**Kick-off: large gantry CNC router for foam and wood patterns**

Foundry pattern shops still glue up and carve big foam patterns by hand. They want a three-axis gantry router that cuts a whole pattern in one setting. We build each machine to order for a single customer, about 60 a year, and orders often differ in detail. It is a middle-priced machine.

**Work**
- Travel 2000 mm across, 3020 mm along, 1000 mm up and down.
- Blocks up to 900 mm tall, with a 100 mm cutter passing over them.
- Table load 1000 kg, spread out. Customers clamp with M8 T-nuts to DIN 508 for 10 mm slots.
- Spindle 6 kW, 18,000 rpm, for ER32 collets and cutters up to 2 kg.
- Cutting force 300 N sideways. The tool should give less than 0.5 mm, at full depth too.
- At least 40 m/min in the plane and 12 m/min vertically.

**Place**
- Floor space 5.0 x 3.8 m, not counting the controls. Nothing may rise above 3.7 m, where the hall crane runs.
- Mass up to 3.2 t, on an ordinary concrete floor that isn't level.
- Supply 380 V three-phase with neutral, from a 32 A IEC 60309 socket. The machine is rated at 10 kW.
- Foam dust gets everywhere; guides, drives and electrics must live with it for years of daily shifts.

**Use and safety**
- One operator, no computer at the machine, a hand-held control.
- The vertical axis must stay up when the power fails or its motor comes uncoupled.
- An emergency stop must brake the spindle and all axes before the power goes.

**Our means**
We have a general machine-building shop with welding, sheet metal, turning, milling, paint and electrical assembly. Nearby suppliers cast, forge, extrude, mould, grind, cut gears and make circuit boards. Guides, motors and controls come from catalogues.

---

**What the work asks of the machine**

Foam cuts easily, so 300 N is a small force. The difficulty is its lever: with the ram down, the tool hangs 1.29 m below the lower guide blocks. Moving masses are estimated at 444 kg for the bridge, 50 kg for the saddle and 144 kg for the ram with spindle, 638 kg in all.

**Getting a metre of height without a tall moving gantry**

1. *The bridge moves and the work stands still.* A table moving under a fixed bridge needs at least 2 x 3020 = 6040 mm of floor, and we have 5000.

2. *The rails are raised on fixed side frames.* Rails at floor level would need legs on the bridge. Two legs of the column tube add 2 x 1.14 m x 35 kg/m = 80 kg to the moving mass, and put the drives over a metre below the load. Three columns a side carry the beams instead, with their tops at 1333 mm.

3. *Each side beam is two tubes side by side*, 203 and 102 mm wide. Their touching walls form a web centred 9 mm from the rail's centre line. On one wide tube the rail would stand on an unsupported 4.8 mm wall. With the head at one side, 390 kg rests on one beam. Midway between columns it sags 3820 N x 1825³ / (48 x 210,000 x 28.3 x 10⁶) = 0.08 mm.

4. *The bridge is a 406 x 203 x 6.35 mm tube.* The 194 kg head bends its 2810 mm span by 0.026 mm (PL³/48EI, I = 162 x 10⁶ mm⁴). Two X rails 315 mm apart on its front face take the head's tilt.

5. *The table ties the frames below, and a channel ties them at the rear.* The front stays open for loading. Nine tubes across the table carry ten extruded boards with twenty slots at 105 mm.

**A ram that reaches down and stays up**

6. *The rails travel with the ram; the blocks stay on the saddle.* Rails fixed to the saddle would have to hang a metre below the bridge, in the way of the work.

7. *The ram is a 9.5 mm steel plate with a folded steel box welded to its front.* The box deepens from 38.5 to 102.5 mm toward the top, because the upper part lies at the blocks when the ram is down, where bending is greatest. Steel expands with the steel rails; an aluminium plate would bow as it warms.

8. *A 25 x 10 ball screw drives it through a 2:1 belt.* The 750 W servo gives 2.39 N m x 2π x 0.9 / 5 mm = 2.7 kN. Ram and cutter weigh 1.43 kN; a cutter pulling down with 300 N would make it 1.73 kN.

9. *Two brakes hold it.* The motor has one, but that is useless without the belt. A second, of 5 N m, sits on the screw, where the weight of ram and cutter makes 1433 N x 10 mm / 2π = 2.3 N m. A roller switch on the belt lets it close. It can't feel a belt that has stripped its teeth but stays on, and the ram would then fall: before release, this brake must be made to close also when screw and motor turn out of step. What counts the screw's turns, where it fits and how far the ram drops first have to be worked out. There is no counterweight, so the Z drive has its own braking resistor.

**Forty metres a minute over three metres**

10. *Rack and pinion on X and Y.* A 32 mm ball screw 3.5 m long would be limited by whip to about 500 rpm even with both ends held rigidly; with 20 mm lead it would need 2000. The pinion makes 150 mm a turn, and a 10:1 reducer makes that 15 mm a motor turn: 45 m/min at 3000 rpm.

11. *Three identical drives: one on X, one on each side for Y.* Each gives 2.39 N m x 2π x 0.9 / 15 mm = 900 N.

| Axis | Rated force | Acceleration left while cutting with 300 N |
|---|---|---|
| Y | 1800 N | 1500 / 638 = 2.4 m/s² |
| X | 900 N | 600 / 194 = 3.1 m/s² |

With the head at one side, the nearer Y drive has (900 - 250) / 385 = 1.7 m/s² left. Friction comes off all of these.

The reducer is good for 50 N m and sees 21.5 at rated torque. The motor's peak would make 64, so these three drives are set to at most 8.4 A, twice the rated current, which makes 43.

12. *Hydraulic shock absorbers end X and Y.* The bridge brings about 200 J to two absorbers of 136 J, and the head 65 J to one. With the head at one side, the nearer of the two takes 200 x 385 / 638 = 121 J. A motor still pushing with 900 N over the 25 mm stroke would make that 144 J, too much: before release, either the limit switches must be shown to cut the push in time, or larger absorbers fitted.

**Foam dust, leads and the operator**

13. *Bellows cover the X and Y guides.* The Y bellows fold into caps that overhang the beams, so the folds don't cost travel. A pump oils the guide blocks and the ball nut. The Z rails and screw have no bellows in the model, and the Z blocks only their own seals; the dust test must settle whether that is enough or they need covers too.

14. *The cabinet stands apart on castors*, away from the machine's vibration. One hose takes the leads to the front left column; three energy chains take them on, without plugs on the way. An earth strap runs through each chain.

15. *The stop brakes first.* A safety relay tells controller and inverter to brake, and after 3 s opens the drives' safe inputs, the contactor and the brakes' supply. That keeps nobody clear of bridge and head, 638 kg at 45 m/min: before release, the machine must get a fence, with a gate that stays locked until axes and spindle stand still, and the room for it has to be worked out: the floor leaves 265 mm before and behind the machine, and 185 mm at each side. With the gate open, the spindle must stay off and the axes only creep while an enabling switch on the hand-held control is pressed. What watches standstill and creeping speed has to be worked out too. The model still lacks the fence and its locked gate, this way of setting up with its enabling switch, and what closes the screw's brake when screw and motor turn out of step.

**Making sixty a year, each to order**

Castings would need large patterns that each changed order spoils. Stock sections change with a saw stop.

- Frames, table, bridge: S235 tube, sawn and welded. Seats are flat bar welded on with 3 to 7 mm to spare, stress-relieved, then milled on a portal mill. Long welds pull too much for finished seats.
- Rails and racks: pushed against shoulders milled with their seats, so each lies straight without aligning by hand.
- Saddle, motor plate, spindle adapter: 6061 flat bar, milled, to keep the head light.
- Nut housing and bearing blocks: S235 bar, sawn, faced and bored.
- Covers and cabinet: mostly 1.5 mm DC01, laser-cut, folded, welded and powder-coated.
- Slot boards: 6063 extrusion. 600 boards of 3.8 m a year justify a die.
- Bought: guides, racks, reducers, servos, ball screw, bearings, brakes, spindle, bellows, chains, pump and electrics.

**Assembly**

1. Weld, relieve, mill and paint the side frames; fit their levelling feet.
2. Bolt the table between them, level the frames and set the rails' gauge in the bolts' play. Add boards and rear tie.
3. Fit Y rails, racks, blocks and carriages.
4. Lift on the bridge, square it about its one dowel and bolt it.
5. Build saddle and ram aside, and run this head onto the X rails from the right end.
6. Fit drives and set their mesh with the screw in each drive plate.
7. Fit the spindle, the Y bellows with their covers, the chains, then the X bellows and the other covers.
8. Connect the cabinet and try the stop circuit.

For service, the saddle hood and ram cover are slotted and come off with the chain in place. The spindle leaves forward on its adapter with six screws.

**Check against the brief**

| Target | Verdict |
|---|---|
| Travel 2000 x 3020 x 1000 mm | Met between the limit switches: 2050 - 50, 3100 - 80 and 1020 - 20 mm |
| 900 mm block, 100 mm cutter | Met: 1043 mm under the raised collet nut, 1123 mm under the bridge |
| 1000 kg on the table | Met: it sags about 0.2 mm at worst, midway between the feet |
| M8 T-nuts, 10 mm slots | Met: 10 mm mouth, and 17 x 9 mm below it for the nut's 15 x 6 mm foot |
| 6 kW, 18,000 rpm, ER32, 2 kg cutter | Met by the bought spindle, but for the cutter's 2 kg: its maker must confirm that mass at full speed |
| Under 0.5 mm at 300 N | Not shown: the ram alone is estimated at 0.16 mm, and the 279 x 25 mm saddle plate, as a plain beam on the X blocks, would add about 0.9 mm. How far the parts screwed to it stiffen it has to be worked out; if the total stays over 0.5 mm, the plate must get ribs or more thickness. Then to be tested |
| 40 and 12 m/min | Met: 45 and 15 |
| 5.0 x 3.8 m floor | Met by the machine alone: 4.47 x 3.43 m; open with its fence |
| 3.7 m height | Met: about 3.33 m with the ram up |
| 3.2 t | Met: about 2.8 t |
| Uneven floor | Met for up to 14 mm by twelve levelling feet; foot plates that then stand clear need packing |
| 32 A supply, 10 kW | Current met: about 20 A at full load; 10 kW not shown: the shafts take 6 + 4 x 0.75 = 9 kW, and the losses have to be added; if the sum passes 10 kW, the drives must be limited to it |
| Dust over years | To be tested |
| Hand-held control | Met, but for setting up inside the fence |
| Ram stays up | Holding met: 5 against 2.3 N m with the belt off; not met with a stripped belt still on; the drop before the brake closes is to be tested |
| Stop brakes first | To be tested on each machine |
| Middle price | Not costed; parts and hours have to be added up before release |

**Trade-offs**

- The tool can't reach the rear 750 mm of the table, because the spindle hangs ahead of the bridge.
- The ram is 305 mm wide. Into narrower cavities only the spindle's nose goes, 195 mm below the ram.
- Without a counterweight the Z motor carries the ram whenever its brakes are open.

design.py (build123d, millimetres) builds the pieces and their assembly, and ends with product, the parts list, where each made piece names the folder of its shop programs. Its other words: bodies: what moves as one, the first standing still; joins: how the copies of a body hold; joints: a tree, each at 0 in the pose drawn; holds_by: the pair that keeps a setting, or hand, or load; stops: copies that meet at the end of a range; loops: pins that close a linkage; couples: gears, screws, belts and cables; cables: drawn only; order: each copy with the way it comes from, and how far; show: about six seconds of the product at work; slings: cloth or cord fast to two bodies; carries: the load of its use; yearly: how many are made in a year; spec: the ratings, loads, sizes and flows of such a product; drives: what moves each axis; tools: tool points with their payload. Part 1 of 6:

FILE: design.py
"""Raised-beam gantry router for foam moulds: 2000 x 3020 x 1000 between its limit switches, 6 kW spindle.

x runs across the machine, y along it, z up. On a side frame, u runs outward from the frame's middle plane.
"""
import math
from collections import namedtuple

from build123d import *


RIGHT, LEFT, BACK, FRONT, UP, DOWN = (1, 0, 0), (-1, 0, 0), (0, 1, 0), (0, -1, 0), (0, 0, 1), (0, 0, -1)
STANDING = (Align.CENTER, Align.CENTER, Align.MIN)
HANGING = (Align.CENTER, Align.CENTER, Align.MAX)
BOTH = (1, -1)  # the right hand and the left hand


def row(pitch, count):
    return [(i - (count - 1) / 2) * pitch for i in range(count)]


def square(dx, dy, x=0, y=0):
    return [(x + a, y + b) for a in row(dx, 2) for b in row(dy, 2)]


def ring(d, angles, x=0, y=0):
    return [(x + d / 2 * math.cos(math.radians(a)), y + d / 2 * math.sin(math.radians(a))) for a in angles]


def level(points, z):
    return [(x, y, z) for x, y in points]


def above(points, foot, z):
    """Places on an upright plate that lies flat, from their heights in the machine."""
    return [(x, height - foot, z) for x, height in points]


# ---- Stock and threads
SHEET, SHEET_R = 1.52, 1.5  # covers, and their inside bend radius
LONG_R = 5  # inside radius of the long folds
BRACKET = 3.04  # trays, and brackets that are bolted through
WALL, TUBE_R = 4.76, 10  # wall of the frame tubes, and brackets that are tapped M5
END_T = 6.35  # end plates, and the arms that hold the chains
BEND_R = {SHEET: SHEET_R, BRACKET: 3, WALL: 5, END_T: 6.5}
PLATE_STOCK, PLATE_T = 19.05, 18.6  # flat bar, and what is left when both faces are finished
VENT_D = 7  # lets the air out of a welded hollow
PITCH = {3: 0.5, 4: 0.7, 5: 0.8, 6: 1, 8: 1.25, 10: 1.5, 12: 1.75, 16: 2, 20: 2.5}
CLEAR = {3: 3.4, 4: 4.5, 5: 5.5, 6: 6.6, 8: 9, 10: 11, 12: 13.5, 16: 17.5}
SPOT = {6: 11, 8: 14, 12: 20}  # counterbores for ISO 4762 heads
WASHER_T = 1.6  # ISO 7089 M8, over every slot
CORNERS = (45, 135, 225, 315)

HEAD_X, CARRIAGE_Y = -10, -500  # where the head and the bridge's carriages stand
X_STROKE, Y_STROKE = 2050, 3100  # from buffer to buffer
X_RANGE = [-X_STROKE / 2 - HEAD_X, X_STROKE / 2 - HEAD_X]
Y_RANGE = [-Y_STROKE / 2 - CARRIAGE_Y, Y_STROKE / 2 - CARRIAGE_Y]
Z_RANGE = [-920, 100]
OVERRUN = {"X": 25, "Y": 40, "Z": 10}  # from a limit switch to its buffer, which takes the speed that the drive has left

# ---- Side frames
SIDE_X = 1420
COLUMN_PITCH = 1825
COLUMN_Y = row(COLUMN_PITCH, 3)
TUBE_W, TUBE_D = 304.8, 177.8  # columns and side beams
COLUMN_L = 1136
FOOT_T, FOOT_W, FOOT_IN, FOOT_OUT = PLATE_STOCK, 190, 160, 260
ANCHOR_AT, ANCHOR_D, ANCHOR_EAR = (210, 125), 18, 60  # for an M16 floor anchor, on an ear behind each buttress
JACK_U, JACK_OUT, JACK_Z = (105, -375), 45, 30  # levelling feet behind each column and under the table's bolts
JACK_W, JACK_L, JACK_T = 63.5, 76, 38.1
LEVELLER_D, LEVELLER_BASE, LEVELLER_NECK, LEVELLER_H = 70, 12, 22, 92
RAIL_TUBE_W = 101.6  # a side beam is two tubes side by side, whose walls are a web under the rail
MAIN_TUBE_W = TUBE_W - RAIL_TUBE_W
MAIN_TUBE_U, RAIL_TUBE_U = RAIL_TUBE_W / 2, -MAIN_TUBE_W / 2
HALF_L = COLUMN_PITCH + TUBE_D / 2
BEAM_Z = FOOT_T + COLUMN_L
BEAM_TOP = BEAM_Z + TUBE_D
TIE_H, TIE_Z, TIE_L = 228.6, 122, COLUMN_PITCH - TUBE_D
BUTTRESS_W, BUTTRESS_OUT, BUTTRESS_KNEE, BUTTRESS_H = 150, 98, 444, 874
WINDOW_W, WINDOW_H, WINDOW_Z = 30, 50, 76
SEAT_H, SEAT_L, SEAT_Z = 152.4, 308, 20
SEAT_END_X = SIDE_X - TUBE_W / 2 - SEAT_L
SEAT_PAD_X, SEAT_PAD_L, SEAT_PAD_W = 1045, 160, 139.7
SEAT_PAD_T = TABLE_FOOT_T = 15.5
SEAT_BOLTS = [(45, y) for y in row(96, 2)]  # M16, from the pad's middle
REAR_TIE_H, REAR_TIE_D, REAR_TIE_L, REAR_TIE_Z = 127, 50.8, 3020, 994
REAR_TIE_SCREWS = square(120, 70)
NUT_PLATE_W, NUT_PLATE_H, NUT_PLATE_T = 160, 110, 9.53  # takes these screws inside the column
LOOM_HOLE_D, HAND_HOLE_D = 60, 110  # the leads' way through walls, and a hand's way to it behind the end caps
ELBOW_U, ELBOW_Z, ELBOW_H, ELBOW_OUT, ELBOW_R = 60, 480, 80, 90, 58  # the hose ends behind the front left column
ELBOW_S, ELBOW_T, ELBOW_SCREWS = 94, 6, square(80, 80)

# ---- Table
TABLE_W, TABLE_L = 2100, 3828
RUNG_W, RUNG_H = 76.2, 152.4
RUNG_Y = row((TABLE_L - RUNG_W) / 8, 9)  # cross members and ribs
CROSS_Y, RIB_Y = RUNG_Y[::4], [y for i, y in enumerate(RUNG_Y) if i % 4]
TABLE_SIDE_L = CROSS_Y[2] - RUNG_W
TABLE_Z = SEAT_Z + SEAT_H + SEAT_PAD_T + TABLE_FOOT_T
TABLE_STRIP_L, TABLE_STRIP_W, TABLE_STRIP_T = 2080, 38.1, 9.5  # one on each rung; their tops are milled to one plane
SLOT_PITCH, BOARDS, BOARD_T, BOARD_GAP = 105, 10, 22, 0.4
BOARD_X = row(2 * SLOT_PITCH, BOARDS)
SLOT_MOUTH, SLOT_W, SLOT_LIP, SLOT_FLOOR, BOARD_WEB = 10, 17, 9, 4, 3.6  # T-slots DIN 650 size 10, for DIN 508 M8 nuts
BOARD_SCREWS = [(x, y) for x in row(SLOT_PITCH, 2) for y in CROSS_Y] + [(-SLOT_PITCH / 2, y) for y in RIB_Y]

# ---- Profile rails and their blocks, at the standard sizes 30 and 25
Guide = namedtuple("Guide", "width height waist pitch screw sink top gap block_w block_l steel_l holes deep")
GUIDE_30 = Guide(28, 26, 20.5, 80, 8, 12, 45, 6, 60, 97.4, 70, 40, 10)
GUIDE_25 = Guide(23, 22, 16.6, 60, 6, 9, 40, 5.5, 48, 84, 58, 35, 8)
GUIDE_PLAY = 0.15
Y_RAIL_L, X_RAIL_L, Z_RAIL_L = 3680, 2400, 1480
RAIL_PAD_W, RAIL_PAD_T = 50.8, 15.4
LEDGE_H = 3.5  # every rail and rack is pushed against a shoulder, which is milled with its seat
PAD_MOST = 3000  # longer pads are welded on in two lengths
RIDE = RAIL_PAD_T + GUIDE_30.top  # from a beam's face to what its blocks carry

# ---- Rack drives, the same on Y and X
RACK_PITCH, RACK_S, PINION_TEETH, PRESSURE, BACKLASH = 5, 22, 30, 20, 0.1
MODULE = RACK_PITCH / math.pi
PINION_R = MODULE * PINION_TEETH / 2
MESH = RACK_S - MODULE + PINION_R  # from the rack's back to the pinion's axis
Y_RACK_L, X_RACK_L, RACK_SCREW_PITCH, RACK_SCREW_IN, RACK_SINK = 3600, 2250, 125, 9, 7
RACK_PAD_W, RACK_PAD_T = 31.75, 31.4
DRIVE_PLATE_L, DRIVE_PLATE_W, DRIVE_PLATE_T, DRIVE_SINK = 114.3, 140, 12, 6.5
DRIVE_SCREWS, DRIVE_SLOT, PINION_WAY_D = square(84, 116), 4, 57
MESH_BLOCK_S, MESH_BLOCK_L, MESH_BLOCK_X, MESH_SCREW_Z = 19.05, 70, -73, 6
MESH_BLOCK_SCREWS = [(MESH_BLOCK_X, y) for y in row(50, 2)]
SHROUD_W, SHROUD_H, SHROUD_X, SHROUD_FLANGE = 68, 54, (-16, 30), 24  # the pinion's guard, inside, from the pinion's axis
SHROUD_SCREWS = [(44, y) for y in row(24, 2)]
PINION_L, PINION_HUB_D, PINION_SET_Z = 49, 40, -28
REDUCER_RATIO, REDUCER_D, REDUCER_L, REDUCER_PILOT_D, REDUCER_PILOT_L = 10, 90, 112, 60, 8
REDUCER_SHAFT_D, REDUCER_SHAFT_L, REDUCER_NECK_D, REDUCER_NECK_L, REDUCER_KEY_Z = 22, 58, 25, 10, -34
REDUCER_SCREWS = ring(80, CORNERS)
RING_GEAR_D, SUN_D, GEAR_Z, GEAR_W, PLANET_PIN_D = 72, 8, 43, 20, 10
PLANETS = ring((RING_GEAR_D + SUN_D) / 2, (0, 120, 240))
REDUCER_BEARING, REDUCER_BEARING_Z = (25, 52, 15), (-4, 15)
SERVO_S, SERVO_FLANGE_T, SERVO_L, SERVO_BRAKE_L, SERVO_CAP_L = 80, 8, 100, 40, 28  # 80 frame, 750 W
SERVO_PILOT_D, SERVO_PILOT_L, SERVO_SHAFT_D, SERVO_SHAFT_L, SERVO_KEY_Z = 70, 3, 19, 35, -20
SERVO_SCREWS = ring(90, CORNERS)
SERVO_BORE_D, SERVO_ROTOR_D, SERVO_CORE_Z, SERVO_CORE_L = 70, 38, 24, 52
SERVO_BEARING, SERVO_BEARING_Z = (20, 42, 12), (1, 87)
SERVO_PLUG_OUT, SERVO_PLUG_Z = 62, 70
KEY_S, KEY_L = 6, 25  # DIN 6885 A

# ---- Stops and switches. The bridge brings 200 J to two shock absorbers, and the head 65 J to one.
STOP_L, STOP_W, STOP_H, STOP_PAD_T, STOP_SCREWS, STOP_SINK = 70, 31.75, 28.575, 12.7, (22, 52), 15.5
ABSORBER_D, ABSORBER_PITCH, ABSORBER_L, ABSORBER_STROKE, PLUNGER_D, PLUNGER_HEAD_D, PLUNGER_HEAD_L = 25, 1.5, 110, 25, 8, 14, 7
ABSORBER_TIP, ABSORBER_DROP = 150, 38  # from the middle of the carriage or saddle, and from its plate
STRIKER_L, STRIKER_W, STRIKER_H, STRIKER_AT, STRIKER_SCREWS = 50, 44.45, 57.15, row(150, 2), square(30, 26)
STRIKER_HOLES = [(at + along, across) for at in STRIKER_AT for along, across in STRIKER_SCREWS]
X_STOP = X_STROKE / 2 + ABSORBER_TIP
Y_STOP = Y_STROKE / 2 + ABSORBER_TIP
BUFFER_D, BUFFER_H, BUFFER_PLATE, BUFFER_THREAD, BUFFER_STUD = 30, 40, 2, 8, 20  # on Z: a pair takes 55 J at half its height
FLAG_L, FLAG_W, FLAG_H, FLAG_SCREWS = 70, 15.875, 19.05, row(30, 2)
SWITCH_D, SWITCH_L, SWITCH_GAP = 12, 80, 2  # M12 x 1 inductive switch


def flags(axis, middle, stroke):
    """The two flags' middles: their near edges trip the switch."""
    return [middle + along for along in row(stroke - 2 * OVERRUN[axis] + FLAG_L, 2)]


# ---- Y axis: lanes on the side beam, and the carriage that rides there
Y_RAIL_U, Y_RACK_U, Y_SWITCH_U = -60, 36, -112
CARRIAGE_W, CARRIAGE_L, CARRIAGE_Z, CARRIAGE_SINK = 279.4, 537, BEAM_TOP + RIDE, 11
CARRIAGE_TOP = CARRIAGE_Z + PLATE_T
Y_BLOCKS = row(400, 2)
Y_DRIVE = (Y_RACK_U + MESH, -190)
Y_FLAGS = flags("Y", Y_DRIVE[1], Y_STROKE)
Y_FRAME_SCREWS = row(180, 2)

# ---- Bridge
BRIDGE_L, BRIDGE_D, BRIDGE_H, BRIDGE_WALL, BRIDGE_R = 3200, 203.2, 406.4, 6.35, 16
BRIDGE_Y, BRIDGE_Z = -438, 1545
BRIDGE_FRONT, BRIDGE_BACK, BRIDGE_TOP = BRIDGE_Y - BRIDGE_D / 2, BRIDGE_Y + BRIDGE_D / 2, BRIDGE_Z + BRIDGE_H
BRIDGE_RIBS, RIB_T, RIB_WINDOW = row(1066, 2), 9.53, (120, 280)  # butt-welded all round between three lengths of tube
RISER_U, RISER_W = -15, 127
BRIDGE_FOOT_W, BRIDGE_FOOT_L = 139.7, 290
BRIDGE_BOLTS, BRIDGE_DOWEL, BRIDGE_DOWEL_D = square(90, 250), (0, 125), 10  # one pin, on the right: the bridge is squared about it
X_RAIL_Z, X_RACK_Y, X_STOP_Z = (1590, 1905), -510, 1772
X_SWITCH, Z_SWITCH = (-95, -421), (76, 2050)  # x on the saddle, with y or height; both unscrew under the hood
X_FLAGS = flags("X", X_SWITCH[0], X_STROKE)
END_HOLE_Z = 1700
PUMP_X, PUMP_Z = -1130, 1770  # the oil pump hangs behind the bridge, where it can be read and filled
PUMP_W, PUMP_EARS = 130, [(x, 0) for x in row(160, 2)]

# ---- Saddle
SPACER_L, SPACER_W, SPACER_T = 304.8, 63.5, 12
SADDLE_W, SADDLE_T, SADDLE_Z, SADDLE_TOP = 279.4, 25, 1532, 2094
SADDLE_BACK = BRIDGE_FRONT - RIDE - SPACER_T
SADDLE_FRONT = SADDLE_BACK - SADDLE_T
X_BLOCKS = row(176, 2)
Z_RAIL_X, Z_BLOCK_Z = row(220, 2), (1707, 2032)  # the lower pair stands so high that the rails stay through it with the ram in its upper buffers
SHELF_L, SHELF_Z = 364, BRIDGE_TOP + RIDE
SHELF_TOP = SHELF_Z + PLATE_T
SHELF_SCREWS = row(44, 4)
X_DRIVE_Y = X_RACK_Y + MESH - SADDLE_BACK  # from the shelf's front edge
GUSSET_L, GUSSET_H, GUSSET_T, GUSSET_NOSE, GUSSET_SCREWS, GUSSET_SCREW_Z = 150, 62, 12.7, (30, 12), (50, 100), 50
SHELF_WAY, SHELF_OIL_WAY = (-88, 312), (0, 22)  # the leads come up through the shelf, and the oil goes down
RECESS_W, RECESS_Z, RECESS_D, RECESS_R = 96, 2050, 15, 10  # takes the screw's brake when the ram is down

# ---- Ram: a steel plate with a tapered box welded on under the cover, and two seat strips for the spindle's adapter
RAIL_RISER_W, RAIL_RISER_T = 31.75, 19
RAM_W, RAM_T, RAM_Z, RAM_TOP = 304.8, 25, 1535, 3020  # as thick as plate and strips together
RAM_PLATE_T, RAM_RIB_H = 9.5, 3.2  # two ribs are left on its back: the risers lie against them, and the bearing blocks between them
RAM_BACK = SADDLE_FRONT - GUIDE_25.top - RAIL_RISER_T
RAM_FACE, RAM_FRONT = RAM_BACK - RAM_PLATE_T, RAM_BACK - RAM_T
RAM_STRIP_W, RAM_STRIP_L, RAM_STRIP_T, RAM_STRIP_X = 76.2, 470, RAM_T - RAM_PLATE_T, 109
RAM_BOX, RAM_BOX_RELIEF = [(-744, 1910), (-808, 2830)], 12  # y and height of its front; its sides go on to the top
RAM_NOTCH_Z, RAM_NOTCH_R = 2997, 4  # for the screw's brake
Z_RAIL_MID = RAM_TOP - Z_RAIL_L / 2
Z_FLAGS = flags("Z", Z_SWITCH[1] - sum(Z_RANGE) / 2, Z_RANGE[1] - Z_RANGE[0])
ADAPTER_W, ADAPTER_H, ADAPTER_T = 241.3, 365, 31
ADAPTER_DOWELS, ADAPTER_DOWEL_D, ADAPTER_DOWEL_L = [(x, 1729) for x in row(190, 2)], 8, 28
ADAPTER_SCREWS = [(x, 1778 + z) for x in row(190, 2) for z in row(98, 3)]
HEAD_W = RAM_W + 2 * SHEET  # over the cheeks of the ram cover and the saddle hood
REST_W, REST_H, REST_T, REST_SCREWS = 25.4, 35, 19.05, row(17, 2)
REST_X = (HEAD_W - REST_W) / 2

# ---- Ball screw 25 x 10, its bearings, its brake and its belt drive
SCREW_D, SCREW_LEAD, JOURNAL_D, SCREW_END_D = 25, 10, 20, 17
SCREW_OFF = 29  # behind the ram plate
SCREW_Y = RAM_BACK + SCREW_OFF
NUT_HOUSING_W, BLOCK_W, BLOCK_D, BLOCK_PLAY = 127, 133.35, 57.15, 0.05  # the bars that nut housing and bearing blocks are cut from
NUT_D, NUT_L, NUT_FLANGE_D, NUT_FLANGE_T, NUT_FLATS = 40, 85, 62, 12, 48
NUT_SCREWS = ring(51, (0, 45, 135, 180, 225, 315))
NUT_HOUSING_Z, NUT_HOUSING_H, NUT_BUFFERS = 1926, 70, row(96, 2)
NUT_HOUSING_SCREWS = square(72, 34, 0, 41)
TOP_BLOCK_Z = NUT_HOUSING_Z + NUT_HOUSING_H + BUFFER_H - Z_RANGE[0]
BEARING_TOP, PINCH = 3000, 0.3  # the fixed bearings stand so far out of their block, and the cap clamps them
TOP_BLOCK_H = BEARING_TOP - PINCH - TOP_BLOCK_Z
TOP_BLOCK_SCREWS = square(90, 20, 0, 19)
LOW_BLOCK_H = 22
LOW_BLOCK_Z = NUT_HOUSING_Z - BUFFER_H - Z_RANGE[1] - LOW_BLOCK_H
LOW_BLOCK_SCREWS = [(x, LOW_BLOCK_H / 2) for x in row(90, 2)]
BEARING_7204, BEARING_6004 = (20, 47, 14, 28.6), (20, 42, 12, 27)  # bore, outside, width, inner ring
SHOULDER_Z = BEARING_TOP - 2 * BEARING_7204[2]
LOW_BEARING_Z = LOW_BLOCK_Z + 7
THREAD_L = SHOULDER_Z - LOW_BEARING_Z - BEARING_6004[2]
BEARING_CAP_L, BEARING_CAP_W, BEARING_CAP_T, BEARING_CAP_BORE, BEARING_CAP_SCREWS = 89, 76.2, 11, 41, square(64, 30)
BRAKE_Z = BEARING_TOP + BEARING_CAP_T  # under the pulley, so that it holds the ram with the belt off: 5 N m against 2.3
BRAKE_D, BRAKE_H, BRAKE_BORE_D, BRAKE_HUB_D, BRAKE_SCREWS = 83.5, 19, 47, 28, ring(76, (0, 120, 240))
BRAKE_DISC_D, BRAKE_DISC_Z, BRAKE_DISC_T = 66, 13.5, 3
LOCK_NUT_D, LOCK_NUT_H = 32, 8
LOW_JOURNAL_L, CIRCLIP_T, GROOVE_D, GROOVE_W = 16, 1.2, 19, 1.3  # DIN 471, 20 x 1.2
MOTOR_PLATE_W, MOTOR_PLATE_L, MOTOR_PLATE_T = 280, 88.9, 12
MOTOR_PLATE_SCREWS, BELT_SLACK, BELT_TAKE_UP = [(x, 33) for x in (-126, -102, 102, 126)], 6, 2  # from the motor's axis; its slots' two ways
MOTOR_PAD_W, MOTOR_PAD_L, MOTOR_PAD_T = 76, 44.45, 25.4
MOTOR_PAD_X = (RAM_W - MOTOR_PAD_W) / 2 - WALL
Z_CABLE_HOLES, Z_CABLE_HOLE_D = [(x, 0) for x in row(214, 2)], 28
BELT_PITCH, BELT_TEETH, BELT_W, BELT_BACK, BELT_LAND = 5, 77, 15, 1.17, 0.57  # HTD 5M
BELT_TOOTH = [(0.58, 1.94), (1.07, 1.6), (1.44, 0.97), (1.8, 0)]
SMALL_TEETH, LARGE_TEETH, PULLEY_HUB_L, PULLEY_FACE, PULLEY_FLANGE = 24, 48, 8, 17, 1.5
PULLEY_Z = RAM_TOP + MOTOR_PLATE_T + 1
BELT_Z = PULLEY_Z + PULLEY_HUB_L + PULLEY_FLANGE + PULLEY_FACE / 2
SCREW_KEY_Z, SCREW_KEY_S, SCREW_KEY_L = 25, 5, 45  # one key for brake and pulley
BELT_SWITCH_Y, BELT_SWITCH_L, ROLLER_D = 56, 60, 6  # its roller rides on the belt's back; without the belt it lets the brake close


def belt_centres():
    """Distance between the pulleys at which the belt is taut."""
    small, large = (n * BELT_PITCH / (2 * math.pi) for n in (SMALL_TEETH, LARGE_TEETH))
    centres = 100
    for _ in range(8):
        lean = math.asin((large - small) / centres)
        centres = (BELT_TEETH * BELT_PITCH - small * (math.pi - 2 * lean) - large * (math.pi + 2 * lean)) / (2 * math.cos(lean))
    return centres


BELT_CENTRES = belt_centres()
Z_MOTOR_Y = SCREW_Y - BELT_CENTRES

# ---- Spindle: air-cooled, 6 kW, ER32 nose
SPINDLE_Z, SPINDLE_OFF = 1541, 92  # foot of its body; axis ahead of the adapter
SPINDLE_Y = RAM_FRONT - ADAPTER_T - SPINDLE_OFF
SPINDLE_W, SPINDLE_D, SPINDLE_L, SPINDLE_CHAMFER, SPINDLE_BASE_W, SPINDLE_FOOT_L = 150, 142, 341, 14, 130, 95
SPINDLE_CAP_L, NOSE_D, NOSE_L, TOOL_DROP = 91, 98, 136, 201
SPINDLE_SCREWS = [(x, 175 + z) for x in row(100, 2) for z in row(130, 3)]
SPINDLE_BORE_D, SPINDLE_ROTOR_D, SPINDLE_CORE_Z, SPINDLE_CORE_L = 112, 62, 80, 160
NOSE_BEARING, NOSE_BEARING_Z, TAIL_BEARING, TAIL_BEARING_Z = (40, 68, 15), (-126, -96), (30, 62, 16), 315
COLLET_NUT_D, COLLET_NUT_L, COLLET_D, COLLET_L, SHANK_D = 50, 23, 32, 40, 6  # ER32 on M40 x 1.5

# ---- Covers
COVER_U, COVER_Z, COVER_STEP, COVER_TOP, COVER_LIP = 179, 1234, 1312, 1498, 22
COVER_L, COVER_SCREW_Z, COVER_SCREWS = HALF_L - 1, 1247, row(450, 5)  # two lengths to a side
CAP_L, CAP_TOP, CAP_NOSE_Z, CAP_Z = 319, 1521, 1228, 1060
CAP_ARC = [(236, CAP_NOSE_Z), (106, 1176), (6, CAP_Z)]  # from the beam's end, and height
CAP_SCREWS_U, CAP_SCREWS_Z = row(250, 2), (1091, 1178)
CAP_FRAME_Z, CAP_FRAME_D, CAP_FRAME_SCREWS, CAP_SIDE_SCREW = BEAM_TOP + 0.5, 38, [(u, 1481) for u in row(230, 2)], (23, 1345)
CAP_TRAY_LIP = 20
HOUSING_X, HOUSING_W, HOUSING_Z, HOUSING_STEP, HOUSING_TOP = 1253, 452, 1503, 1863, 2055
HOUSING_FRONT = CARRIAGE_Y - CARRIAGE_L / 2 - WALL - SHEET  # it is screwed to the frame of the front bellows
HOUSING_MID, HOUSING_BACK, HOUSING_R = -616, BRIDGE_BACK + HOUSING_TOP - BRIDGE_TOP, 25
HOUSING_SCREWS, Y_FRAME_TOP = [(u, 1515) for u in row(244, 2)], 1527
NOTCH_X, NOTCH_W, NOTCH_H = 1587, 45, 38
STAY_X, STAY_Y, STAY_Z = 1430, -372, 1590  # a housing has one stay on top of the bridge and one behind it
STAY_L, STAY_FOOT, STAY_LIP, STAY_H = 280, 48, 37, HOUSING_TOP - SHEET - BRIDGE_TOP
STAY_FOOT_SCREWS, STAY_LIP_SCREWS = ([(x, y) for x in row(220, 2)] for y in (-30, 22))
TROUGH_L, TROUGH_Z, TROUGH_LIP, TROUGH_SCREW_Y, TROUGH_SCREWS = 1594, 1511, 18, -495, row(460, 3)  # in two lengths
TROUGH_Y, TROUGH_FLANGE_L = (-470, -543, -620), 1000  # its back edge, step and lip
RUNNER_L, RUNNER_Y, RUNNER_W, RUNNER_FOOT, RUNNER_FOOT_L = 1062, -386, 22, 30, 440  # carries the top of the X bellows
RUNNER_X, RUNNER_SCREWS, FLANGE_RELIEF = row(RUNNER_L, 3), [(x, 18) for x in row(400, 2)], 10
HOOD_BACK, HOOD_TOP, HOOD_CHAMFER = -246, 2336, (50, 58)
HOOD_LIP, HOOD_LIP_W, HOOD_SCREWS, HOOD_SIDE_SCREWS = 23, 200, row(120, 2), (265, 335)
CHAIN_WAY_W, HOOD_TONGUE_W = 82, 102  # hood and ram cover are slotted to an edge, and come off with the chain in place
RAM_COVER = [(-750, 1905), (-814, 2595), (-814, 3045), (-750, 3148), (-680, 3148), (-620, 3112), (-620, 3040)]  # y and height
RAM_COVER_EAVE, RAM_COVER_SCREWS, RAM_COVER_SCREW_Y = 2900, (1960, 2300, 2640, 2980), -714
LID_W, LID_EDGES, LID_SILL, LID_NOTCH, LID_SCREWS = 128, (20, 118), 36, 84, square(106, 68, 0, 66)  # up the cover's top slope
CLINCH_D = 6.4  # hole for a self-clinching nut M5
LEAD_NOTCH_W, LEAD_NOTCH_H = 30, 60  # behind the spindle's cap

# ---- Bellows
PLEAT, CLOTH, X_PLEATS, Y_PLEATS = 26, 1.5, 55, 80
Y_BELLOWS_U, Y_BELLOWS_Z, Y_BELLOWS_TOP = 150, BEAM_TOP + 1.5, 1500
X_BELLOWS_FRONT, X_BELLOWS_BACK, X_BELLOWS_Z, X_BELLOWS_TOP = -613, -380, 1513, 2036
RUNNER_TOP = X_BELLOWS_TOP - PLEAT - CLOTH - 0.3
X_FRAME_SCREWS, X_FRAME_LIFT = (60, 180), 3  # along the shelf, and clear of trough and runner
X_END_SCREWS, X_END_CLEAR = [(-566, 1600), (-566, 1985), (-410, 1985)], 8  # the outer frame's screws, and its room round the beam

# ---- Energy chains
Chain = namedtuple("Chain", "pitch width height cheek pin bar")
Z_CHAIN = Chain(55, 72, 34, 3.5, 10, 22)
LONG_CHAIN, LOOP_R, X_LINKS, Y_LINKS = Chain(100, 90, 50, 5, 16, 24), 125, 15, 20  # for X and Y
CHAIN_PLAY, CHAIN_BAR_T, CHAIN_FLEX, CHAIN_END_L, CHAIN_END_SCREWS = 0.3, 4, 60, 62, [(x, 46) for x in row(32, 2)]
Z_CHAIN_FIXED, Z_CHAIN_MOVING = (-328, 2358), (-742, 3168)  # y and height of the end pivots
Z_CHAIN_LEANS = (0, 0, 1, 6, 11, 15, 19, 21, 22, 23, 24, 24, 25, 25, 25, 26, 27, 55, 97, 137, 176)  # of its links, from upright
Z_CHAIN_TAUT = (4, 7, 9, 10, 11, 11, 12, 12, 12, 13, 13, 14, 16, 18, 21, 27, 35, 49, 68, 97, 135)  # with the ram at its top
POST_W, POST_FOOT, POST_SCREWS = 72, 48, [(x, 28) for x in row(44, 2)]
STAND_W, STAND_L, STAND_H, STAND_FOOT, STAND_Y = 124, 50, 36, 26, 8  # on the motor plate, from the motor's axis
STAND_SCREWS = square(154, 30, 0, STAND_Y)
GUARD_W, GUARD_FRONT, GUARD_GAP = 88, -26, 4  # over the belt, and short of the ram cover's back

# ---- Trays under the X and Y chains, and the arms that draw the chains along
TRAY_FLANGE, TRAY_WALL, TRAY_SCREW_Z = 62, 30, 50
Tray = namedtuple("Tray", "width length middle z screws lane pivot hole")  # the last three: chain's middle, fixed pivot, leads' way out
Y_TRAY = Tray(150, 1720, 940, 1168, row(400, 5), 94, 176, (-30, 1199))
X_TRAY = Tray(108, 1340, 570, 1640, row(400, 4), 54, 0, (-200, 1790))
CHAIN_RISE = BRACKET + LONG_CHAIN.height / 2  # from a tray's underside to the lower run's pins
ARM_W, Y_ARM_Y, Y_ARM_TOP, X_ARM_X, X_ARM_LIP = 64, 70, 1605, 10, 50  # places from the bridge's and the saddle's middle
Y_ARM_SCREWS = [(Y_ARM_Y + y, Y_ARM_TOP - 15) for y in row(40, 2)]
X_ARM_SCREWS = [(X_ARM_X + x, SHELF_L - 10) for x in row(40, 2)]

# ---- Oil manifolds, under each carriage and behind the saddle plate
MANIFOLD_L, MANIFOLD_W, MANIFOLD_T, MANIFOLD_SCREWS = 60, 16, 14, row(40, 2)
Y_MANIFOLD, X_MANIFOLD_Z, OIL_WAY_D, OIL_PORT = (Y_RAIL_U, -112), 1856, 15, 8  # a block's port lies under its top face

# ---- Earth studs: a strap through each chain bridges its axis
FEED_STUD, BEAM_STUD, BRIDGE_STUD = (-115, 1199), (55, 1199), (-150, 1671)
END_STUD, SHELF_STUDS, RAM_STUD, TAG_L = (-60, 1610), [(-40, 292), (70, 330)], (100, -28), 17

# ---- Cabinet: sizes from the middle of its lower front edge
CABINET_AT = (-2505, -1960)
CABINET_W, CABINET_D, CABINET_H, DESK_H, DESK_D, CONSOLE_D = 580, 470, 1140, 965, 200, 258
CASTOR_H, CASTOR_D, CASTOR_W, CASTOR_OFF, CASTOR_STEM, CASTORS = 70, 50, 18, 22, 10, square(510, 390, 0, 255)
DOOR_D, DOOR_GAP, DOOR_FRAME, DOOR_SWING, HINGE_Z = 20, 2, 30, 205, (150, 820)
DOOR_BACK = DOOR_D + DOOR_GAP
HINGE_D, HINGE_L, HINGE_PIN, HINGE_LIFT, HINGE_WING = 10, 50, 6, 18, 16
HINGE_AT = (-(CABINET_W + HINGE_D) / 2, DOOR_D + DOOR_GAP / 2)
DOOR_TUBE, DOOR_TUBE_WALL, DOOR_TUBES = 15.875, 1.5, (552, 933)  # a frame inside the door carries its seal
SEAL_W, SEAL_T = 12, 7.5  # soft enough for the one lock to squeeze it to 4.6
PEG_D, PEG_L, PEG_X, PEG_GAP = 9.525, 32, -230, 1.5  # under the frame's top edge: the shut door can't be lifted off
LOCK_AT, LOCK_D, LOCK_L = (195, 492), 22, DOOR_BACK + SHEET - 0.1
TONGUE_L, TONGUE_W, TONGUE_T, TONGUE_RAMP = 75, 20, 3, (14, 4)
BUTTONS, BUTTON_HOLE_D = (-215, -105), 22.3
FANS = [(135, 125), (385, 1025)]  # the lower one blows in, the upper one out
FAN_S, FAN_T, FAN_FLANGE, FAN_HOLE_D, FAN_SCREWS, GRILLE_S, GRILLE_T = 120, 25, 4, 115.6, square(105, 105), 130, 6
PENDANT_SOCKET, PROBE_SOCKETS, PENDANT_SOCKET_D = (375, 750), [(275, 1025), (275, 990)], 16
BLANKS = {"Small blanking plug": (16, 22, (278, 65)), "Blanking plug": (25, 36, (325, 135)), "Large blanking plug": (32, 46, (325, 65))}  # thread, head, place
HOSE_AT, HOSE_D, HOSE_WAY_D, HOSE_THREAD, HOSE_GLAND_D, HOSE_GLAND_L = (400, 70), 54, 54, 63, 72, 40
INLET_AT, INLET_D, INLET_SCREWS = (-170, 1020), 66, square(60, 60)  # IEC 60309 inlet, 32 A, in the back wall
MAIN_SWITCH_AT, MAIN_SWITCH_HOLE_D, MAIN_SWITCH_L, MAIN_SWITCH_SCREWS = (350, 1050), 13, 49.6, square(48, 48)  # in the left wall
WALL_STUD, DOOR_STUD = (130, 200), (-225, 200)  # earth studs inside the left wall and the door
PENDANT_L, PENDANT_W, PENDANT_T, PENDANT_AT = 220, 105, 32, (175, 90)
PENDANT_HEAD_L, PENDANT_GRIP_W, PENDANT_SLEEVE_L, PENDANT_LOOP = 84, 80, 22, (44, 56)

# ---- Inside the cabinet: x and height on the mounting plate
PANEL_W, PANEL_H, PANEL_T, PANEL_Z, PANEL_OFF = 500, 885, END_T, 42, 40
PANEL_STUDS = square(470, 855, 0, PANEL_H / 2)
Unit = namedtuple("Unit", "w h d screw places")
INVERTER = Unit(130, 220, 160, 5, [(-135, 755)])
RESISTOR = Unit(30, 190, 60, 5, [(x - 21, 755) for x in row(44, 2)])  # the inverter's and the Z drive's
FILTER = Unit(60, 180, 90, 5, [(60, 755)])
SUPPLY = Unit(97, 159, 30, 4, [(150, 755)])
SERVO_DRIVE = Unit(60, 160, 150, 5, [(x - 50, 480) for x in row(74, 4)])
CONTROLLER = Unit(80, 160, 40, 4, [(150, 480)])
UNIT_EAR, UNIT_EAR_T = 13, 3
DIN_W, DIN_H, DIN_T, DIN_L, DIN_AT, DIN_SCREWS = 35, 7.5, 1, 270, [(-68, 270), (-68, 110)], row(252, 2)  # EN 60715 top-hat rail
Module = namedtuple("Module", "w h d poles x")
MAIN_BREAKER, SERVO_BREAKER, SUPPLY_BREAKER = (Module(18 * poles, 82, 70, poles, x) for poles, x in ((4, -82), (3, -16), (1, 23)))
CONTACTOR, SAFETY_RELAY = Module(68, 84, 92, 5, 69), Module(45, 100, 112, 6, 50)
TERMINALS = Module(99, 60, 44, 12, -50)
PCB_W, PCB_H, PCB_T, PCB_AT, PCB_HOLES, PCB_OFF = 120, 80, 1.6, (130, 270), square(110, 70), 10
EARTH_AT, EARTH_BAR, EARTH_WAYS, EARTH_SCREWS = (138, 110), (130, 12, 14), row(9, 11), [(x, 0) for x in row(118, 2)]
LANES, TRUNK_X = (40, 180, 360, 605), 218  # the wires run between the rows, and up both sides


# ======== Features that many pieces share

def facing(way, points):
    """Locations at the points, with z along `way`."""
    return [Plane(point, z_dir=way).location for point in points]


def drill(d, way, points, depth):
    """Holes into the face that looks toward `way`."""
    with Locations(*facing(way, points)):
        Cylinder(d / 2, depth, align=HANGING, mode=Mode.SUBTRACT)


def tap_blind(thread, way, points, depth):
    """Blind threads, with the tap drill three pitches deeper."""
    drill(thread, way, points, depth)
    drill(round(thread - PITCH[thread] + 0.01, 1), way, points, depth + 3 * PITCH[thread])


def counterbore(thread, way, points, depth, sink):
    drill(CLEAR[thread], way, points, depth)
    drill(SPOT[thread], way, points, sink)


def bore(d, z, depth, lead=0.5):
    """A seat on the z axis that is open at height z, with its lead-in; a negative depth opens it downward."""
    down = math.copysign(1, depth)
    with BuildSketch(Plane.XZ) as half:
        Polygon((0, z), (d / 2 + lead, z), (d / 2, z - down * lead), (d / 2, z - depth), (0, z - depth), align=None)
    revolve(half.sketch, Axis.Z, mode=Mode.SUBTRACT)


def disc(d, z, height, mode=Mode.ADD):
    with Locations((0, 0, z)):
        Cylinder(d / 2, height, align=STANDING, mode=mode)


def tube(plane, w, h, wall=WALL, r=TUBE_R):
    with BuildSketch(plane) as section:
        RectangleRounded(w, h, r)
        RectangleRounded(w - 2 * wall, h - 2 * wall, r - wall, mode=Mode.SUBTRACT)
    return section.sketch


def round_corners(sketch, corners, radii):
    for corner, radius in zip(corners, radii):
        fillet(sketch.vertices().sort_by_distance((*corner, 0))[0], radius)


def folded(plane, face, thick=SHEET, radii=None):
    """Section of a folded sheet. The metal lies to the left of the line through `face`; radii are inside ones."""
    points = [Vector(*point) for point in face]
    ways = [(b - a).normalized() for a, b in zip(points, points[1:])]
    lefts = [Vector(-way.Y, way.X) for way in ways]
    mitres = [lefts[0], *[(a + b) / (1 + a.dot(b)) for a, b in zip(lefts, lefts[1:])], lefts[-1]]
    other = [tuple(point + mitre * thick)[:2] for point, mitre in zip(points, mitres)]
    radii = radii or [BEND_R[thick]] * (len(face) - 2)
    outside = [a.cross(b).Z > 0 for a, b in zip(ways, ways[1:])]
    with BuildSketch(plane) as section:
        Polygon(*face, *other[::-1], align=None)
        round_corners(section, face[1:-1], [r + thick * out for r, out in zip(radii, outside)])
        round_corners(section, other[1:-1], [r + thick * (not out) for r, out in zip(radii, outside)])
    return section.sketch


def blank(w, h, thick, r=TUBE_R):
    """A plain plate with round corners, which closes a tube."""
    with BuildPart() as plate:
        with BuildSketch():
            RectangleRounded(w, h, r)
        extrude(amount=thick)
    return plate.part


def keyway(across, z, length, side=KEY_S):
    """A round-ended keyway on the +x side of a shaft."""
    with BuildSketch(Plane.YZ.offset(across / 2 - key_depth(side))) as slot:
        with Locations((0, z)):
            SlotOverall(length, side, rotation=90)
    extrude(slot.sketch, amount=side, mode=Mode.SUBTRACT)


def key_depth(side):
    return side / 2 + 0.5


def key_top(across, side=KEY_S):
    return across / 2 - key_depth(side) + side


def keyed_bore(d, z, length, side=KEY_S):
    disc(d, z, length, Mode.SUBTRACT)
    with Locations((0, 0, z)):
        Box(key_top(d, side) + 0.3, side, length, align=(Align.MIN, Align.CENTER, Align.MIN), mode=Mode.SUBTRACT)


def sleeve(inside, outside, height):
    with BuildPart() as part:
        disc(outside, 0, height)
        disc(inside, 0, height, Mode.SUBTRACT)
    return part.part


def rail_holes(guide, length):
    return row(guide.pitch, int((length - 18) // guide.pitch) + 1)


def pad_length(length):
    return length / math.ceil(length / PAD_MOST)


def pad_middles(length):
    return row(pad_length(length), math.ceil(length / PAD_MOST))


def rack_holes(length):
    return [(mid + x, RACK_SCREW_IN) for mid in pad_middles(length) for x in row(RACK_SCREW_PITCH, math.ceil(pad_length(length) / RACK_SCREW_PITCH))]


def ledge(length, near, far, z):
    """A shoulder along x on the seat at height z, from y = near to y = far."""
    with Locations((0, (near + far) / 2, z)):
        Box(length, abs(far - near), LEDGE_H, align=STANDING)


def recess(end, z, depth, r):
    """Room for the screw's brake in an upright plate: from y = end to its top edge, and `depth` under z."""
    with BuildSketch(Plane.XY.offset(z)) as outline:
        with Locations((0, end)):
            RectangleRounded(RECESS_W, RECESS_W, r, align=(Align.CENTER, Align.MIN))
    extrude(outline.sketch, amount=-depth, mode=Mode.SUBTRACT)


def block_holes(guide, centres):
    return [hole for x, y in centres for hole in square(guide.holes, guide.holes, x, y)]


# ======== Side frames: MIG-welded; pads have 3 to 7 of stock, and are milled and tapped afterwards

def make_foot_plate():
    with BuildPart() as plate:
        with BuildSketch():
            with Locations(((FOOT_OUT - FOOT_IN) / 2, 0)):
                RectangleRounded(FOOT_OUT + FOOT_IN, FOOT_W, 8)
            with Locations((ANCHOR_AT[0], FOOT_W / 2)):
                SlotCenterToCenter(2 * ANCHOR_AT[1] - FOOT_W, ANCHOR_EAR, rotation=90)
            Circle(15, mode=Mode.SUBTRACT)  # drains the column
        extrude(amount=FOOT_T)
        drill(ANCHOR_D, UP, level([ANCHOR_AT], FOOT_T), FOOT_T)
    return plate.part


def make_jack_block():
    """Welded to a wall at y = 0; a levelling foot screws into it from below."""
    with BuildPart() as block:
        Box(JACK_W, JACK_L, JACK_T, align=(Align.CENTER, Align.MIN, Align.MIN))
        drill(20, UP, [(0, JACK_OUT, JACK_T)], JACK_T)
    return block.part


def column(end=None, hose=False):
    """An end column carries its cap on the face toward `end`; the ties breathe into it through its other faces."""
    with BuildPart() as post:
        extrude(tube(Plane.XY, TUBE_W, TUBE_D), amount=COLUMN_L)
        for way in (FRONT, BACK):
            y = way[1] * TUBE_D / 2
            if way == end:
                drill(5, way, [(u, y, CAP_SCREWS_Z[0] - FOOT_T) for u in CAP_SCREWS_U], WALL)
            else:
                drill(VENT_D, way, [(0, y, TIE_Z + TIE_H / 2 - FOOT_T)], WALL)
        if end == BACK:
            drill(CLEAR[8], BACK, [(x, TUBE_D / 2, REAR_TIE_Z + z - FOOT_T) for x, z in REAR_TIE_SCREWS], WALL)
        if hose:
            drill(LOOM_HOLE_D, BACK, [(-ELBOW_U, TUBE_D / 2, ELBOW_Z - FOOT_T)], WALL)
            drill(5, BACK, [(x - ELBOW_U, TUBE_D / 2, ELBOW_Z + z - FOOT_T) for x, z in ELBOW_SCREWS], WALL)
    return post.part


def make_middle_column():
    return column()


def make_front_column():
    return column(FRONT)


def make_feed_column():
    return column(FRONT, hose=True)


def make_rear_column():
    return column(BACK)


def make_nut_plate():
    with BuildPart() as plate:
        add(blank(NUT_PLATE_W, NUT_PLATE_H, NUT_PLATE_T))
        drill(8, UP, level(REAR_TIE_SCREWS, NUT_PLATE_T), NUT_PLATE_T)
    return plate.part


def make_side_tie():
    with BuildPart() as tie:
        extrude(tube(Plane.XZ, TUBE_W, TIE_H), amount=TIE_L / 2, both=True)
    return tie.part


def beam_tube(x, width, s):
    """One of a side beam's tubes, with the threads for the cover on its side `s`. Origin in the middle of the beam's underside."""
    with BuildPart() as beam:
        extrude(tube(Plane.XZ.shift_origin((x, 0, TUBE_D / 2)), width, TUBE_D), amount=HALF_L - END_T, both=True)
        drill(5, (s, 0, 0), [(s * TUBE_W / 2, mid + y, COVER_SCREW_Z - BEAM_Z) for mid in row(HALF_L, 2) for y in COVER_SCREWS], WALL)
        drill(VENT_D, DOWN, [(x, 0, 0)], WALL)
    return beam.part


def rail_beam(hand):
    with BuildPart() as beam:
        add(beam_tube(hand * RAIL_TUBE_U, RAIL_TUBE_W, -hand))
        drill(5, UP, [(hand * Y_SWITCH_U, flag + y, TUBE_D) for flag in Y_FLAGS for y in FLAG_SCREWS], WALL)
    return beam.part


def make_right_rail_beam():
    return rail_beam(1)


def make_left_rail_beam():
    return rail_beam(-1)


def make_right_beam():
    return beam_tube(MAIN_TUBE_U, MAIN_TUBE_W, 1)


def make_left_beam():
    """It carries the leads and their tray."""
    tray = [(Y_TRAY.middle + y, Y_TRAY.z + TRAY_SCREW_Z) for y in Y_TRAY.screws]
    with BuildPart() as beam:
        add(beam_tube(-MAIN_TUBE_U, MAIN_TUBE_W, -1))
        drill(LOOM_HOLE_D, DOWN, [(-ELBOW_U, COLUMN_Y[0], 0)], WALL)
        drill(LOOM_HOLE_D, LEFT, [(-TUBE_W / 2, Y_TRAY.hole[0], Y_TRAY.hole[1] - BEAM_Z)], WALL)
        drill(5, LEFT, [(-TUBE_W / 2, y, z - BEAM_Z) for y, z in (*tray, FEED_STUD, BEAM_STUD)], WALL)
    return beam.part


def make_beam_end():
    with BuildPart() as plate:
        add(blank(TUBE_W, TUBE_D, END_T))
        drill(5, UP, [(u, CAP_SCREWS_Z[1] - BEAM_Z - TUBE_D / 2, END_T) for u in CAP_SCREWS_U], END_T)
        drill(HAND_HOLE_D, UP, [(MAIN_TUBE_U, 0, END_T)], END_T)
    return plate.part


BUTTRESS_FACE = [(BUTTRESS_OUT, 0), (BUTTRESS_OUT, BUTTRESS_KNEE), (WALL, BUTTRESS_H)]


def make_buttress_cheek():
    with BuildPart() as cheek:
        with BuildSketch() as outline:
            Polygon((0, 0), *BUTTRESS_FACE, (0, BUTTRESS_H), align=None)
            round_corners(outline, [BUTTRESS_FACE[1]], [BEND_R[WALL] + WALL])
        extrude(amount=WALL)
    return cheek.part


def make_buttress_strap():
    with BuildPart() as strap:
        extrude(folded(Plane.XZ, BUTTRESS_FACE, WALL), amount=BUTTRESS_W / 2 - WALL, both=True)
        with BuildSketch(Plane.YZ):
            with Locations((0, WINDOW_Z)):
                RectangleRounded(WINDOW_W, WINDOW_H, 4)
        extrude(amount=BUTTRESS_OUT, mode=Mode.SUBTRACT)
    return strap.part


def make_seat():
    """Runs from its free end toward the column. The table's bolts end in its top wall."""
    with BuildPart() as seat:
        extrude(tube(Plane.YZ, TUBE_D, SEAT_H), amount=SEAT_L)
        drill(CLEAR[16], UP, [(SEAT_PAD_X - SEAT_END_X + x, y, SEAT_H / 2) for x, y in SEAT_BOLTS], WALL)
    return seat.part


def make_seat_cap():
    return blank(TUBE_D, SEAT_H, WALL)


def seat_plate(thick, hole):
    with BuildPart() as plate:
        Box(SEAT_PAD_L, SEAT_PAD_W, thick, align=STANDING)
        drill(hole, UP, level(SEAT_BOLTS, thick), thick)
    return plate.part


def make_seat_pad():
    return seat_plate(SEAT_PAD_T, 16)


def rail_pad(length):
    with BuildPart() as pad:
        Box(length, RAIL_PAD_W, RAIL_PAD_T, align=STANDING)
        ledge(length, -GUIDE_30.width / 2, -RAIL_PAD_W / 2, RAIL_PAD_T)
        drill(GUIDE_30.screw, UP, [(x, 0, RAIL_PAD_T) for x in rail_holes(GUIDE_30, length)], RAIL_PAD_T)
    return pad.part


def rack_pad(length):
    """The rack's back lies over y = 0, and its tooth tips over the pad's edge."""
    with BuildPart() as pad:
        with Locations((0, RACK_S - RACK_PAD_W / 2)):
            Box(length, RACK_PAD_W, RACK_PAD_T, align=STANDING)
        ledge(length, 0, RACK_S - RACK_PAD_W, RACK_PAD_T)
        tap_blind(6, UP, level(rack_holes(length), RACK_PAD_T), 13)
    return pad.part


def make_y_rail_pad():
    return rail_pad(pad_length(Y_RAIL_L))


def make_y_rack_pad():
    return rack_pad(pad_length(Y_RACK_L))


REAR_TIE_HOLES = [(s * SIDE_X + x, z) for s in BOTH for x, z in REAR_TIE_SCREWS]


def make_rear_tie():
    with BuildPart() as tie:
        with BuildSketch(Plane.YZ):
            Rectangle(REAR_TIE_H, REAR_TIE_D, align=(Align.CENTER, Align.MIN))
            with Locations((0, WALL)):
                Rectangle(REAR_TIE_H - 2 * WALL, REAR_TIE_D, align=(Align.CENTER, Align.MIN), mode=Mode.SUBTRACT)
        extrude(amount=REAR_TIE_L / 2, both=True)
        drill(CLEAR[8], UP, level(REAR_TIE_HOLES, WALL), WALL)
    return tie.part


# ======== Table: a welded ladder, whose feet and strips are milled afterwards, under ten extruded boards

def rung(length):
    with BuildPart() as member:
        extrude(tube(Plane.YZ, RUNG_W, RUNG_H), amount=length / 2, both=True)
        drill(VENT_D, DOWN, [(0, 0, -RUNG_H / 2)], WALL)
    return member.part


def make_cross_member():
    return rung(TABLE_W - 2 * WALL)


def make_table_rib():
    return rung(TABLE_W - 2 * RUNG_W)


def make_table_side():
    return rung(TABLE_SIDE_L)


def make_table_strip():
    with BuildPart() as strip:
        Box(TABLE_STRIP_L, TABLE_STRIP_W, TABLE_STRIP_T, align=STANDING)
        drill(5, UP, [(x, 0, TABLE_STRIP_T) for x in row(SLOT_PITCH, 2 * BOARDS)], TABLE_STRIP_T)
    return strip.part


def make_table_cap():
    return blank(RUNG_W, RUNG_H, WALL)


def make_table_foot():
    return seat_plate(TABLE_FOOT_T, CLEAR[16])

def make_slot_board():
    """Two T-slots, and four chambers beside and between them."""
    half = SLOT_PITCH - BOARD_GAP / 2
    chamber = (SLOT_PITCH - SLOT_W - 3 * BOARD_WEB) / 2
    with BuildPart() as board:
        with BuildSketch(Plane.XZ):
            Rectangle(2 * half, BOARD_T, align=(Align.CENTER, Align.MIN))
            with Locations(*[(x, SLOT_FLOOR) for x in row(SLOT_PITCH, 2)]):
                Rectangle(SLOT_W, BOARD_T - SLOT_FLOOR - SLOT_LIP, align=(Align.CENTER, Align.MIN), mode=Mode.SUBTRACT)
                Rectangle(SLOT_MOUTH, BOARD_T, align=(Align.CENTER, Align.MIN), mode=Mode.SUBTRACT)
            with Locations(*[(s * x, BOARD_T / 2) for s in BOTH for x in ((BOARD_WEB + chamber) / 2, half - BOARD_WEB + 1 - chamber / 2)]):
                Rectangle(chamber, BOARD_T - 2 * BOARD_WEB, mode=Mode.SUBTRACT)
        extrude(amount=TABLE_L / 2, both=True)
        drill(CLEAR[5], UP, level(BOARD_SCREWS, SLOT_FLOOR), SLOT_FLOOR)
    return board.part


# ======== Stops and flags

def make_stop_pad():
    with BuildPart() as pad:
        Box(STOP_L, STOP_W, STOP_PAD_T, align=(Align.MIN, Align.CENTER, Align.MIN))
        drill(12, UP, [(x, 0, STOP_PAD_T) for x in STOP_SCREWS], STOP_PAD_T)
    return pad.part


def make_stop_block():
    """A shock absorber meets its face at x = 0."""
    with BuildPart() as block:
        Box(STOP_L, STOP_W, STOP_H, align=(Align.MIN, Align.CENTER, Align.MIN))
        counterbore(12, UP, [(x, 0, STOP_H) for x in STOP_SCREWS], STOP_H, STOP_SINK)
    return block.part


def make_striker():
    """Hangs under a carriage or behind the saddle, and holds a shock absorber along x."""
    with BuildPart() as block:
        Box(STRIKER_L, STRIKER_W, STRIKER_H, align=HANGING)
        tap_blind(8, UP, level(STRIKER_SCREWS, 0), 17)
        drill(ABSORBER_D, RIGHT, [(STRIKER_L / 2, 0, -ABSORBER_DROP)], STRIKER_L)
    return block.part


def make_switch_flag():
    with BuildPart() as flag:
        Box(FLAG_L, FLAG_W, FLAG_H, align=STANDING)
        drill(CLEAR[5], UP, [(x, 0, FLAG_H) for x in FLAG_SCREWS], FLAG_H)
        drill(9.5, UP, [(x, 0, FLAG_H) for x in FLAG_SCREWS], 6)
    return flag.part


# ======== Carriages and bridge

def carriage_plate(hand):
    def top(points, x=0, y=0):
        return [(hand * (x + a), y + b, PLATE_T) for a, b in points]

    foot = (RISER_U, BRIDGE_Y - CARRIAGE_Y)
    with BuildPart() as plate:
        Box(CARRIAGE_W, CARRIAGE_L, PLATE_T, align=STANDING)
        counterbore(8, UP, top(CARRIAGE_SCREWS), PLATE_T, CARRIAGE_SINK)
        drill(12, UP, top(BRIDGE_BOLTS, *foot), PLATE_T)
        if hand > 0:
            drill(BRIDGE_DOWEL_D, UP, top([BRIDGE_DOWEL], *foot), PLATE_T)
        drill(PINION_WAY_D, UP, top([Y_DRIVE]), PLATE_T)
        drill(8, UP, top(DRIVE_SCREWS, *Y_DRIVE), PLATE_T)
        drill(6, UP, top(MESH_BLOCK_SCREWS, *Y_DRIVE), PLATE_T)
        drill(5, UP, top(SHROUD_SCREWS, *Y_DRIVE), PLATE_T)
        drill(SWITCH_D, UP, top([(Y_SWITCH_U, Y_DRIVE[1])]), PLATE_T)
        drill(CLEAR[6], UP, top([(0, y) for y in (0, *MANIFOLD_SCREWS)], *Y_MANIFOLD), PLATE_T)  # the oil comes in by the middle one
        for s in BOTH:
            tap_blind(5, (0, s, 0), [(x, s * CARRIAGE_L / 2, PLATE_T / 2) for x in Y_FRAME_SCREWS], 10)
    return plate.part


CARRIAGE_SCREWS = block_holes(GUIDE_30, [(Y_RAIL_U, y) for y in Y_BLOCKS]) + [(u, y) for y, u in STRIKER_HOLES]


def make_right_carriage():
    return carriage_plate(1)


def make_left_carriage():
    return carriage_plate(-1)


def make_bridge_foot():
    with BuildPart() as foot:
        Box(BRIDGE_FOOT_W, BRIDGE_FOOT_L, PLATE_T, align=STANDING)
        drill(CLEAR[12], UP, level(BRIDGE_BOLTS, PLATE_T), PLATE_T)
        drill(BRIDGE_DOWEL_D, UP, level([BRIDGE_DOWEL], PLATE_T), PLATE_T)
        drill(VENT_D, UP, [(0, 0, PLATE_T)], PLATE_T)
    return foot.part


def make_bridge_riser():
    with BuildPart() as riser:
        extrude(tube(Plane.XY, RISER_W, BRIDGE_D, BRIDGE_WALL, BRIDGE_R), amount=BRIDGE_Z - CARRIAGE_TOP - PLATE_T)
    return riser.part


def bridge_beam(start, end):
    """The length of tube from x = start to x = end. Origin in the middle of the whole beam's underside."""
    def threads_in(way, points):
        within = [(x, y - BRIDGE_Y, z - BRIDGE_Z) for x, y, z in points if start < x < end]
        if within:
            drill(5, way, within, BRIDGE_WALL)

    stays = [(s * STAY_X + x, y) for s in BOTH for x, y in STAY_FOOT_SCREWS]
    behind = [*[(X_TRAY.middle + x, X_TRAY.z + TRAY_SCREW_Z) for x in X_TRAY.screws], BRIDGE_STUD,
              *[(PUMP_X + x, PUMP_Z) for x, _ in PUMP_EARS], *[(x, STAY_Z - y) for x, y in stays]]
    on_top = [*[(flag + x, X_SWITCH[1]) for flag in X_FLAGS for x in FLAG_SCREWS], *[(x, STAY_Y + y) for x, y in stays],
              *[(mid + x, RUNNER_Y + y) for mid in RUNNER_X for x, y in RUNNER_SCREWS]]
    with BuildPart() as beam:
        section = tube(Plane.YZ.offset(start).shift_origin((start, 0, BRIDGE_H / 2)), BRIDGE_D, BRIDGE_H, BRIDGE_WALL, BRIDGE_R)
        extrude(section, amount=end - start, dir=RIGHT)
        threads_in(BACK, [(x, BRIDGE_BACK, z) for x, z in behind])
        threads_in(UP, level(on_top, BRIDGE_TOP))
        threads_in(DOWN, [(mid + x, TROUGH_SCREW_Y, BRIDGE_Z) for mid in row(TROUGH_L, 2) for x in TROUGH_SCREWS])
        if start < X_TRAY.hole[0] < end:
            drill(LOOM_HOLE_D, BACK, [(X_TRAY.hole[0], BRIDGE_D / 2, X_TRAY.hole[1] - BRIDGE_Z)], BRIDGE_WALL)
    return beam.part


def make_left_bridge_beam():
    return bridge_beam(-BRIDGE_L / 2, BRIDGE_RIBS[0] - RIB_T / 2)


def make_bridge_beam():
    return bridge_beam(BRIDGE_RIBS[0] + RIB_T / 2, BRIDGE_RIBS[1] - RIB_T / 2)


def make_right_bridge_beam():
    return bridge_beam(BRIDGE_RIBS[1] + RIB_T / 2, BRIDGE_L / 2)


def make_bridge_rib():
    """As large as the tube's outside, so that it is welded to all four walls."""
    with BuildPart() as rib:
        add(blank(BRIDGE_D, BRIDGE_H, RIB_T, BRIDGE_R))
        with BuildSketch():
            RectangleRounded(*RIB_WINDOW, 40)
        extrude(amount=RIB_T, mode=Mode.SUBTRACT)
    return rib.part


def make_bridge_end():
    """Closes the beam, carries the X bellows' end and bears the housing; x is the machine's y, from the beam's middle."""
    with BuildPart() as plate:
        with BuildSketch():
            with Locations((X_BELLOWS_FRONT - BRIDGE_Y, X_BELLOWS_Z - BRIDGE_Z)):
                RectangleRounded(BRIDGE_BACK + 8 - X_BELLOWS_FRONT, HOUSING_TOP - SHEET - X_BELLOWS_Z, 3, align=Align.MIN)
            with Locations((0, END_HOLE_Z - BRIDGE_Z)):
                Circle(LOOM_HOLE_D / 2, mode=Mode.SUBTRACT)
        extrude(amount=END_T)
        drill(CLEAR[5], UP, [(y - BRIDGE_Y, z - BRIDGE_Z, END_T) for y, z in X_END_SCREWS], END_T)
        drill(6, UP, above(Y_ARM_SCREWS, BRIDGE_Z, END_T), END_T)
        drill(5, UP, above([END_STUD], BRIDGE_Z, END_T), END_T)
    return plate.part


def make_x_rail_pad():
    return rail_pad(X_RAIL_L)


def make_x_rack_pad():
    return rack_pad(X_RACK_L)
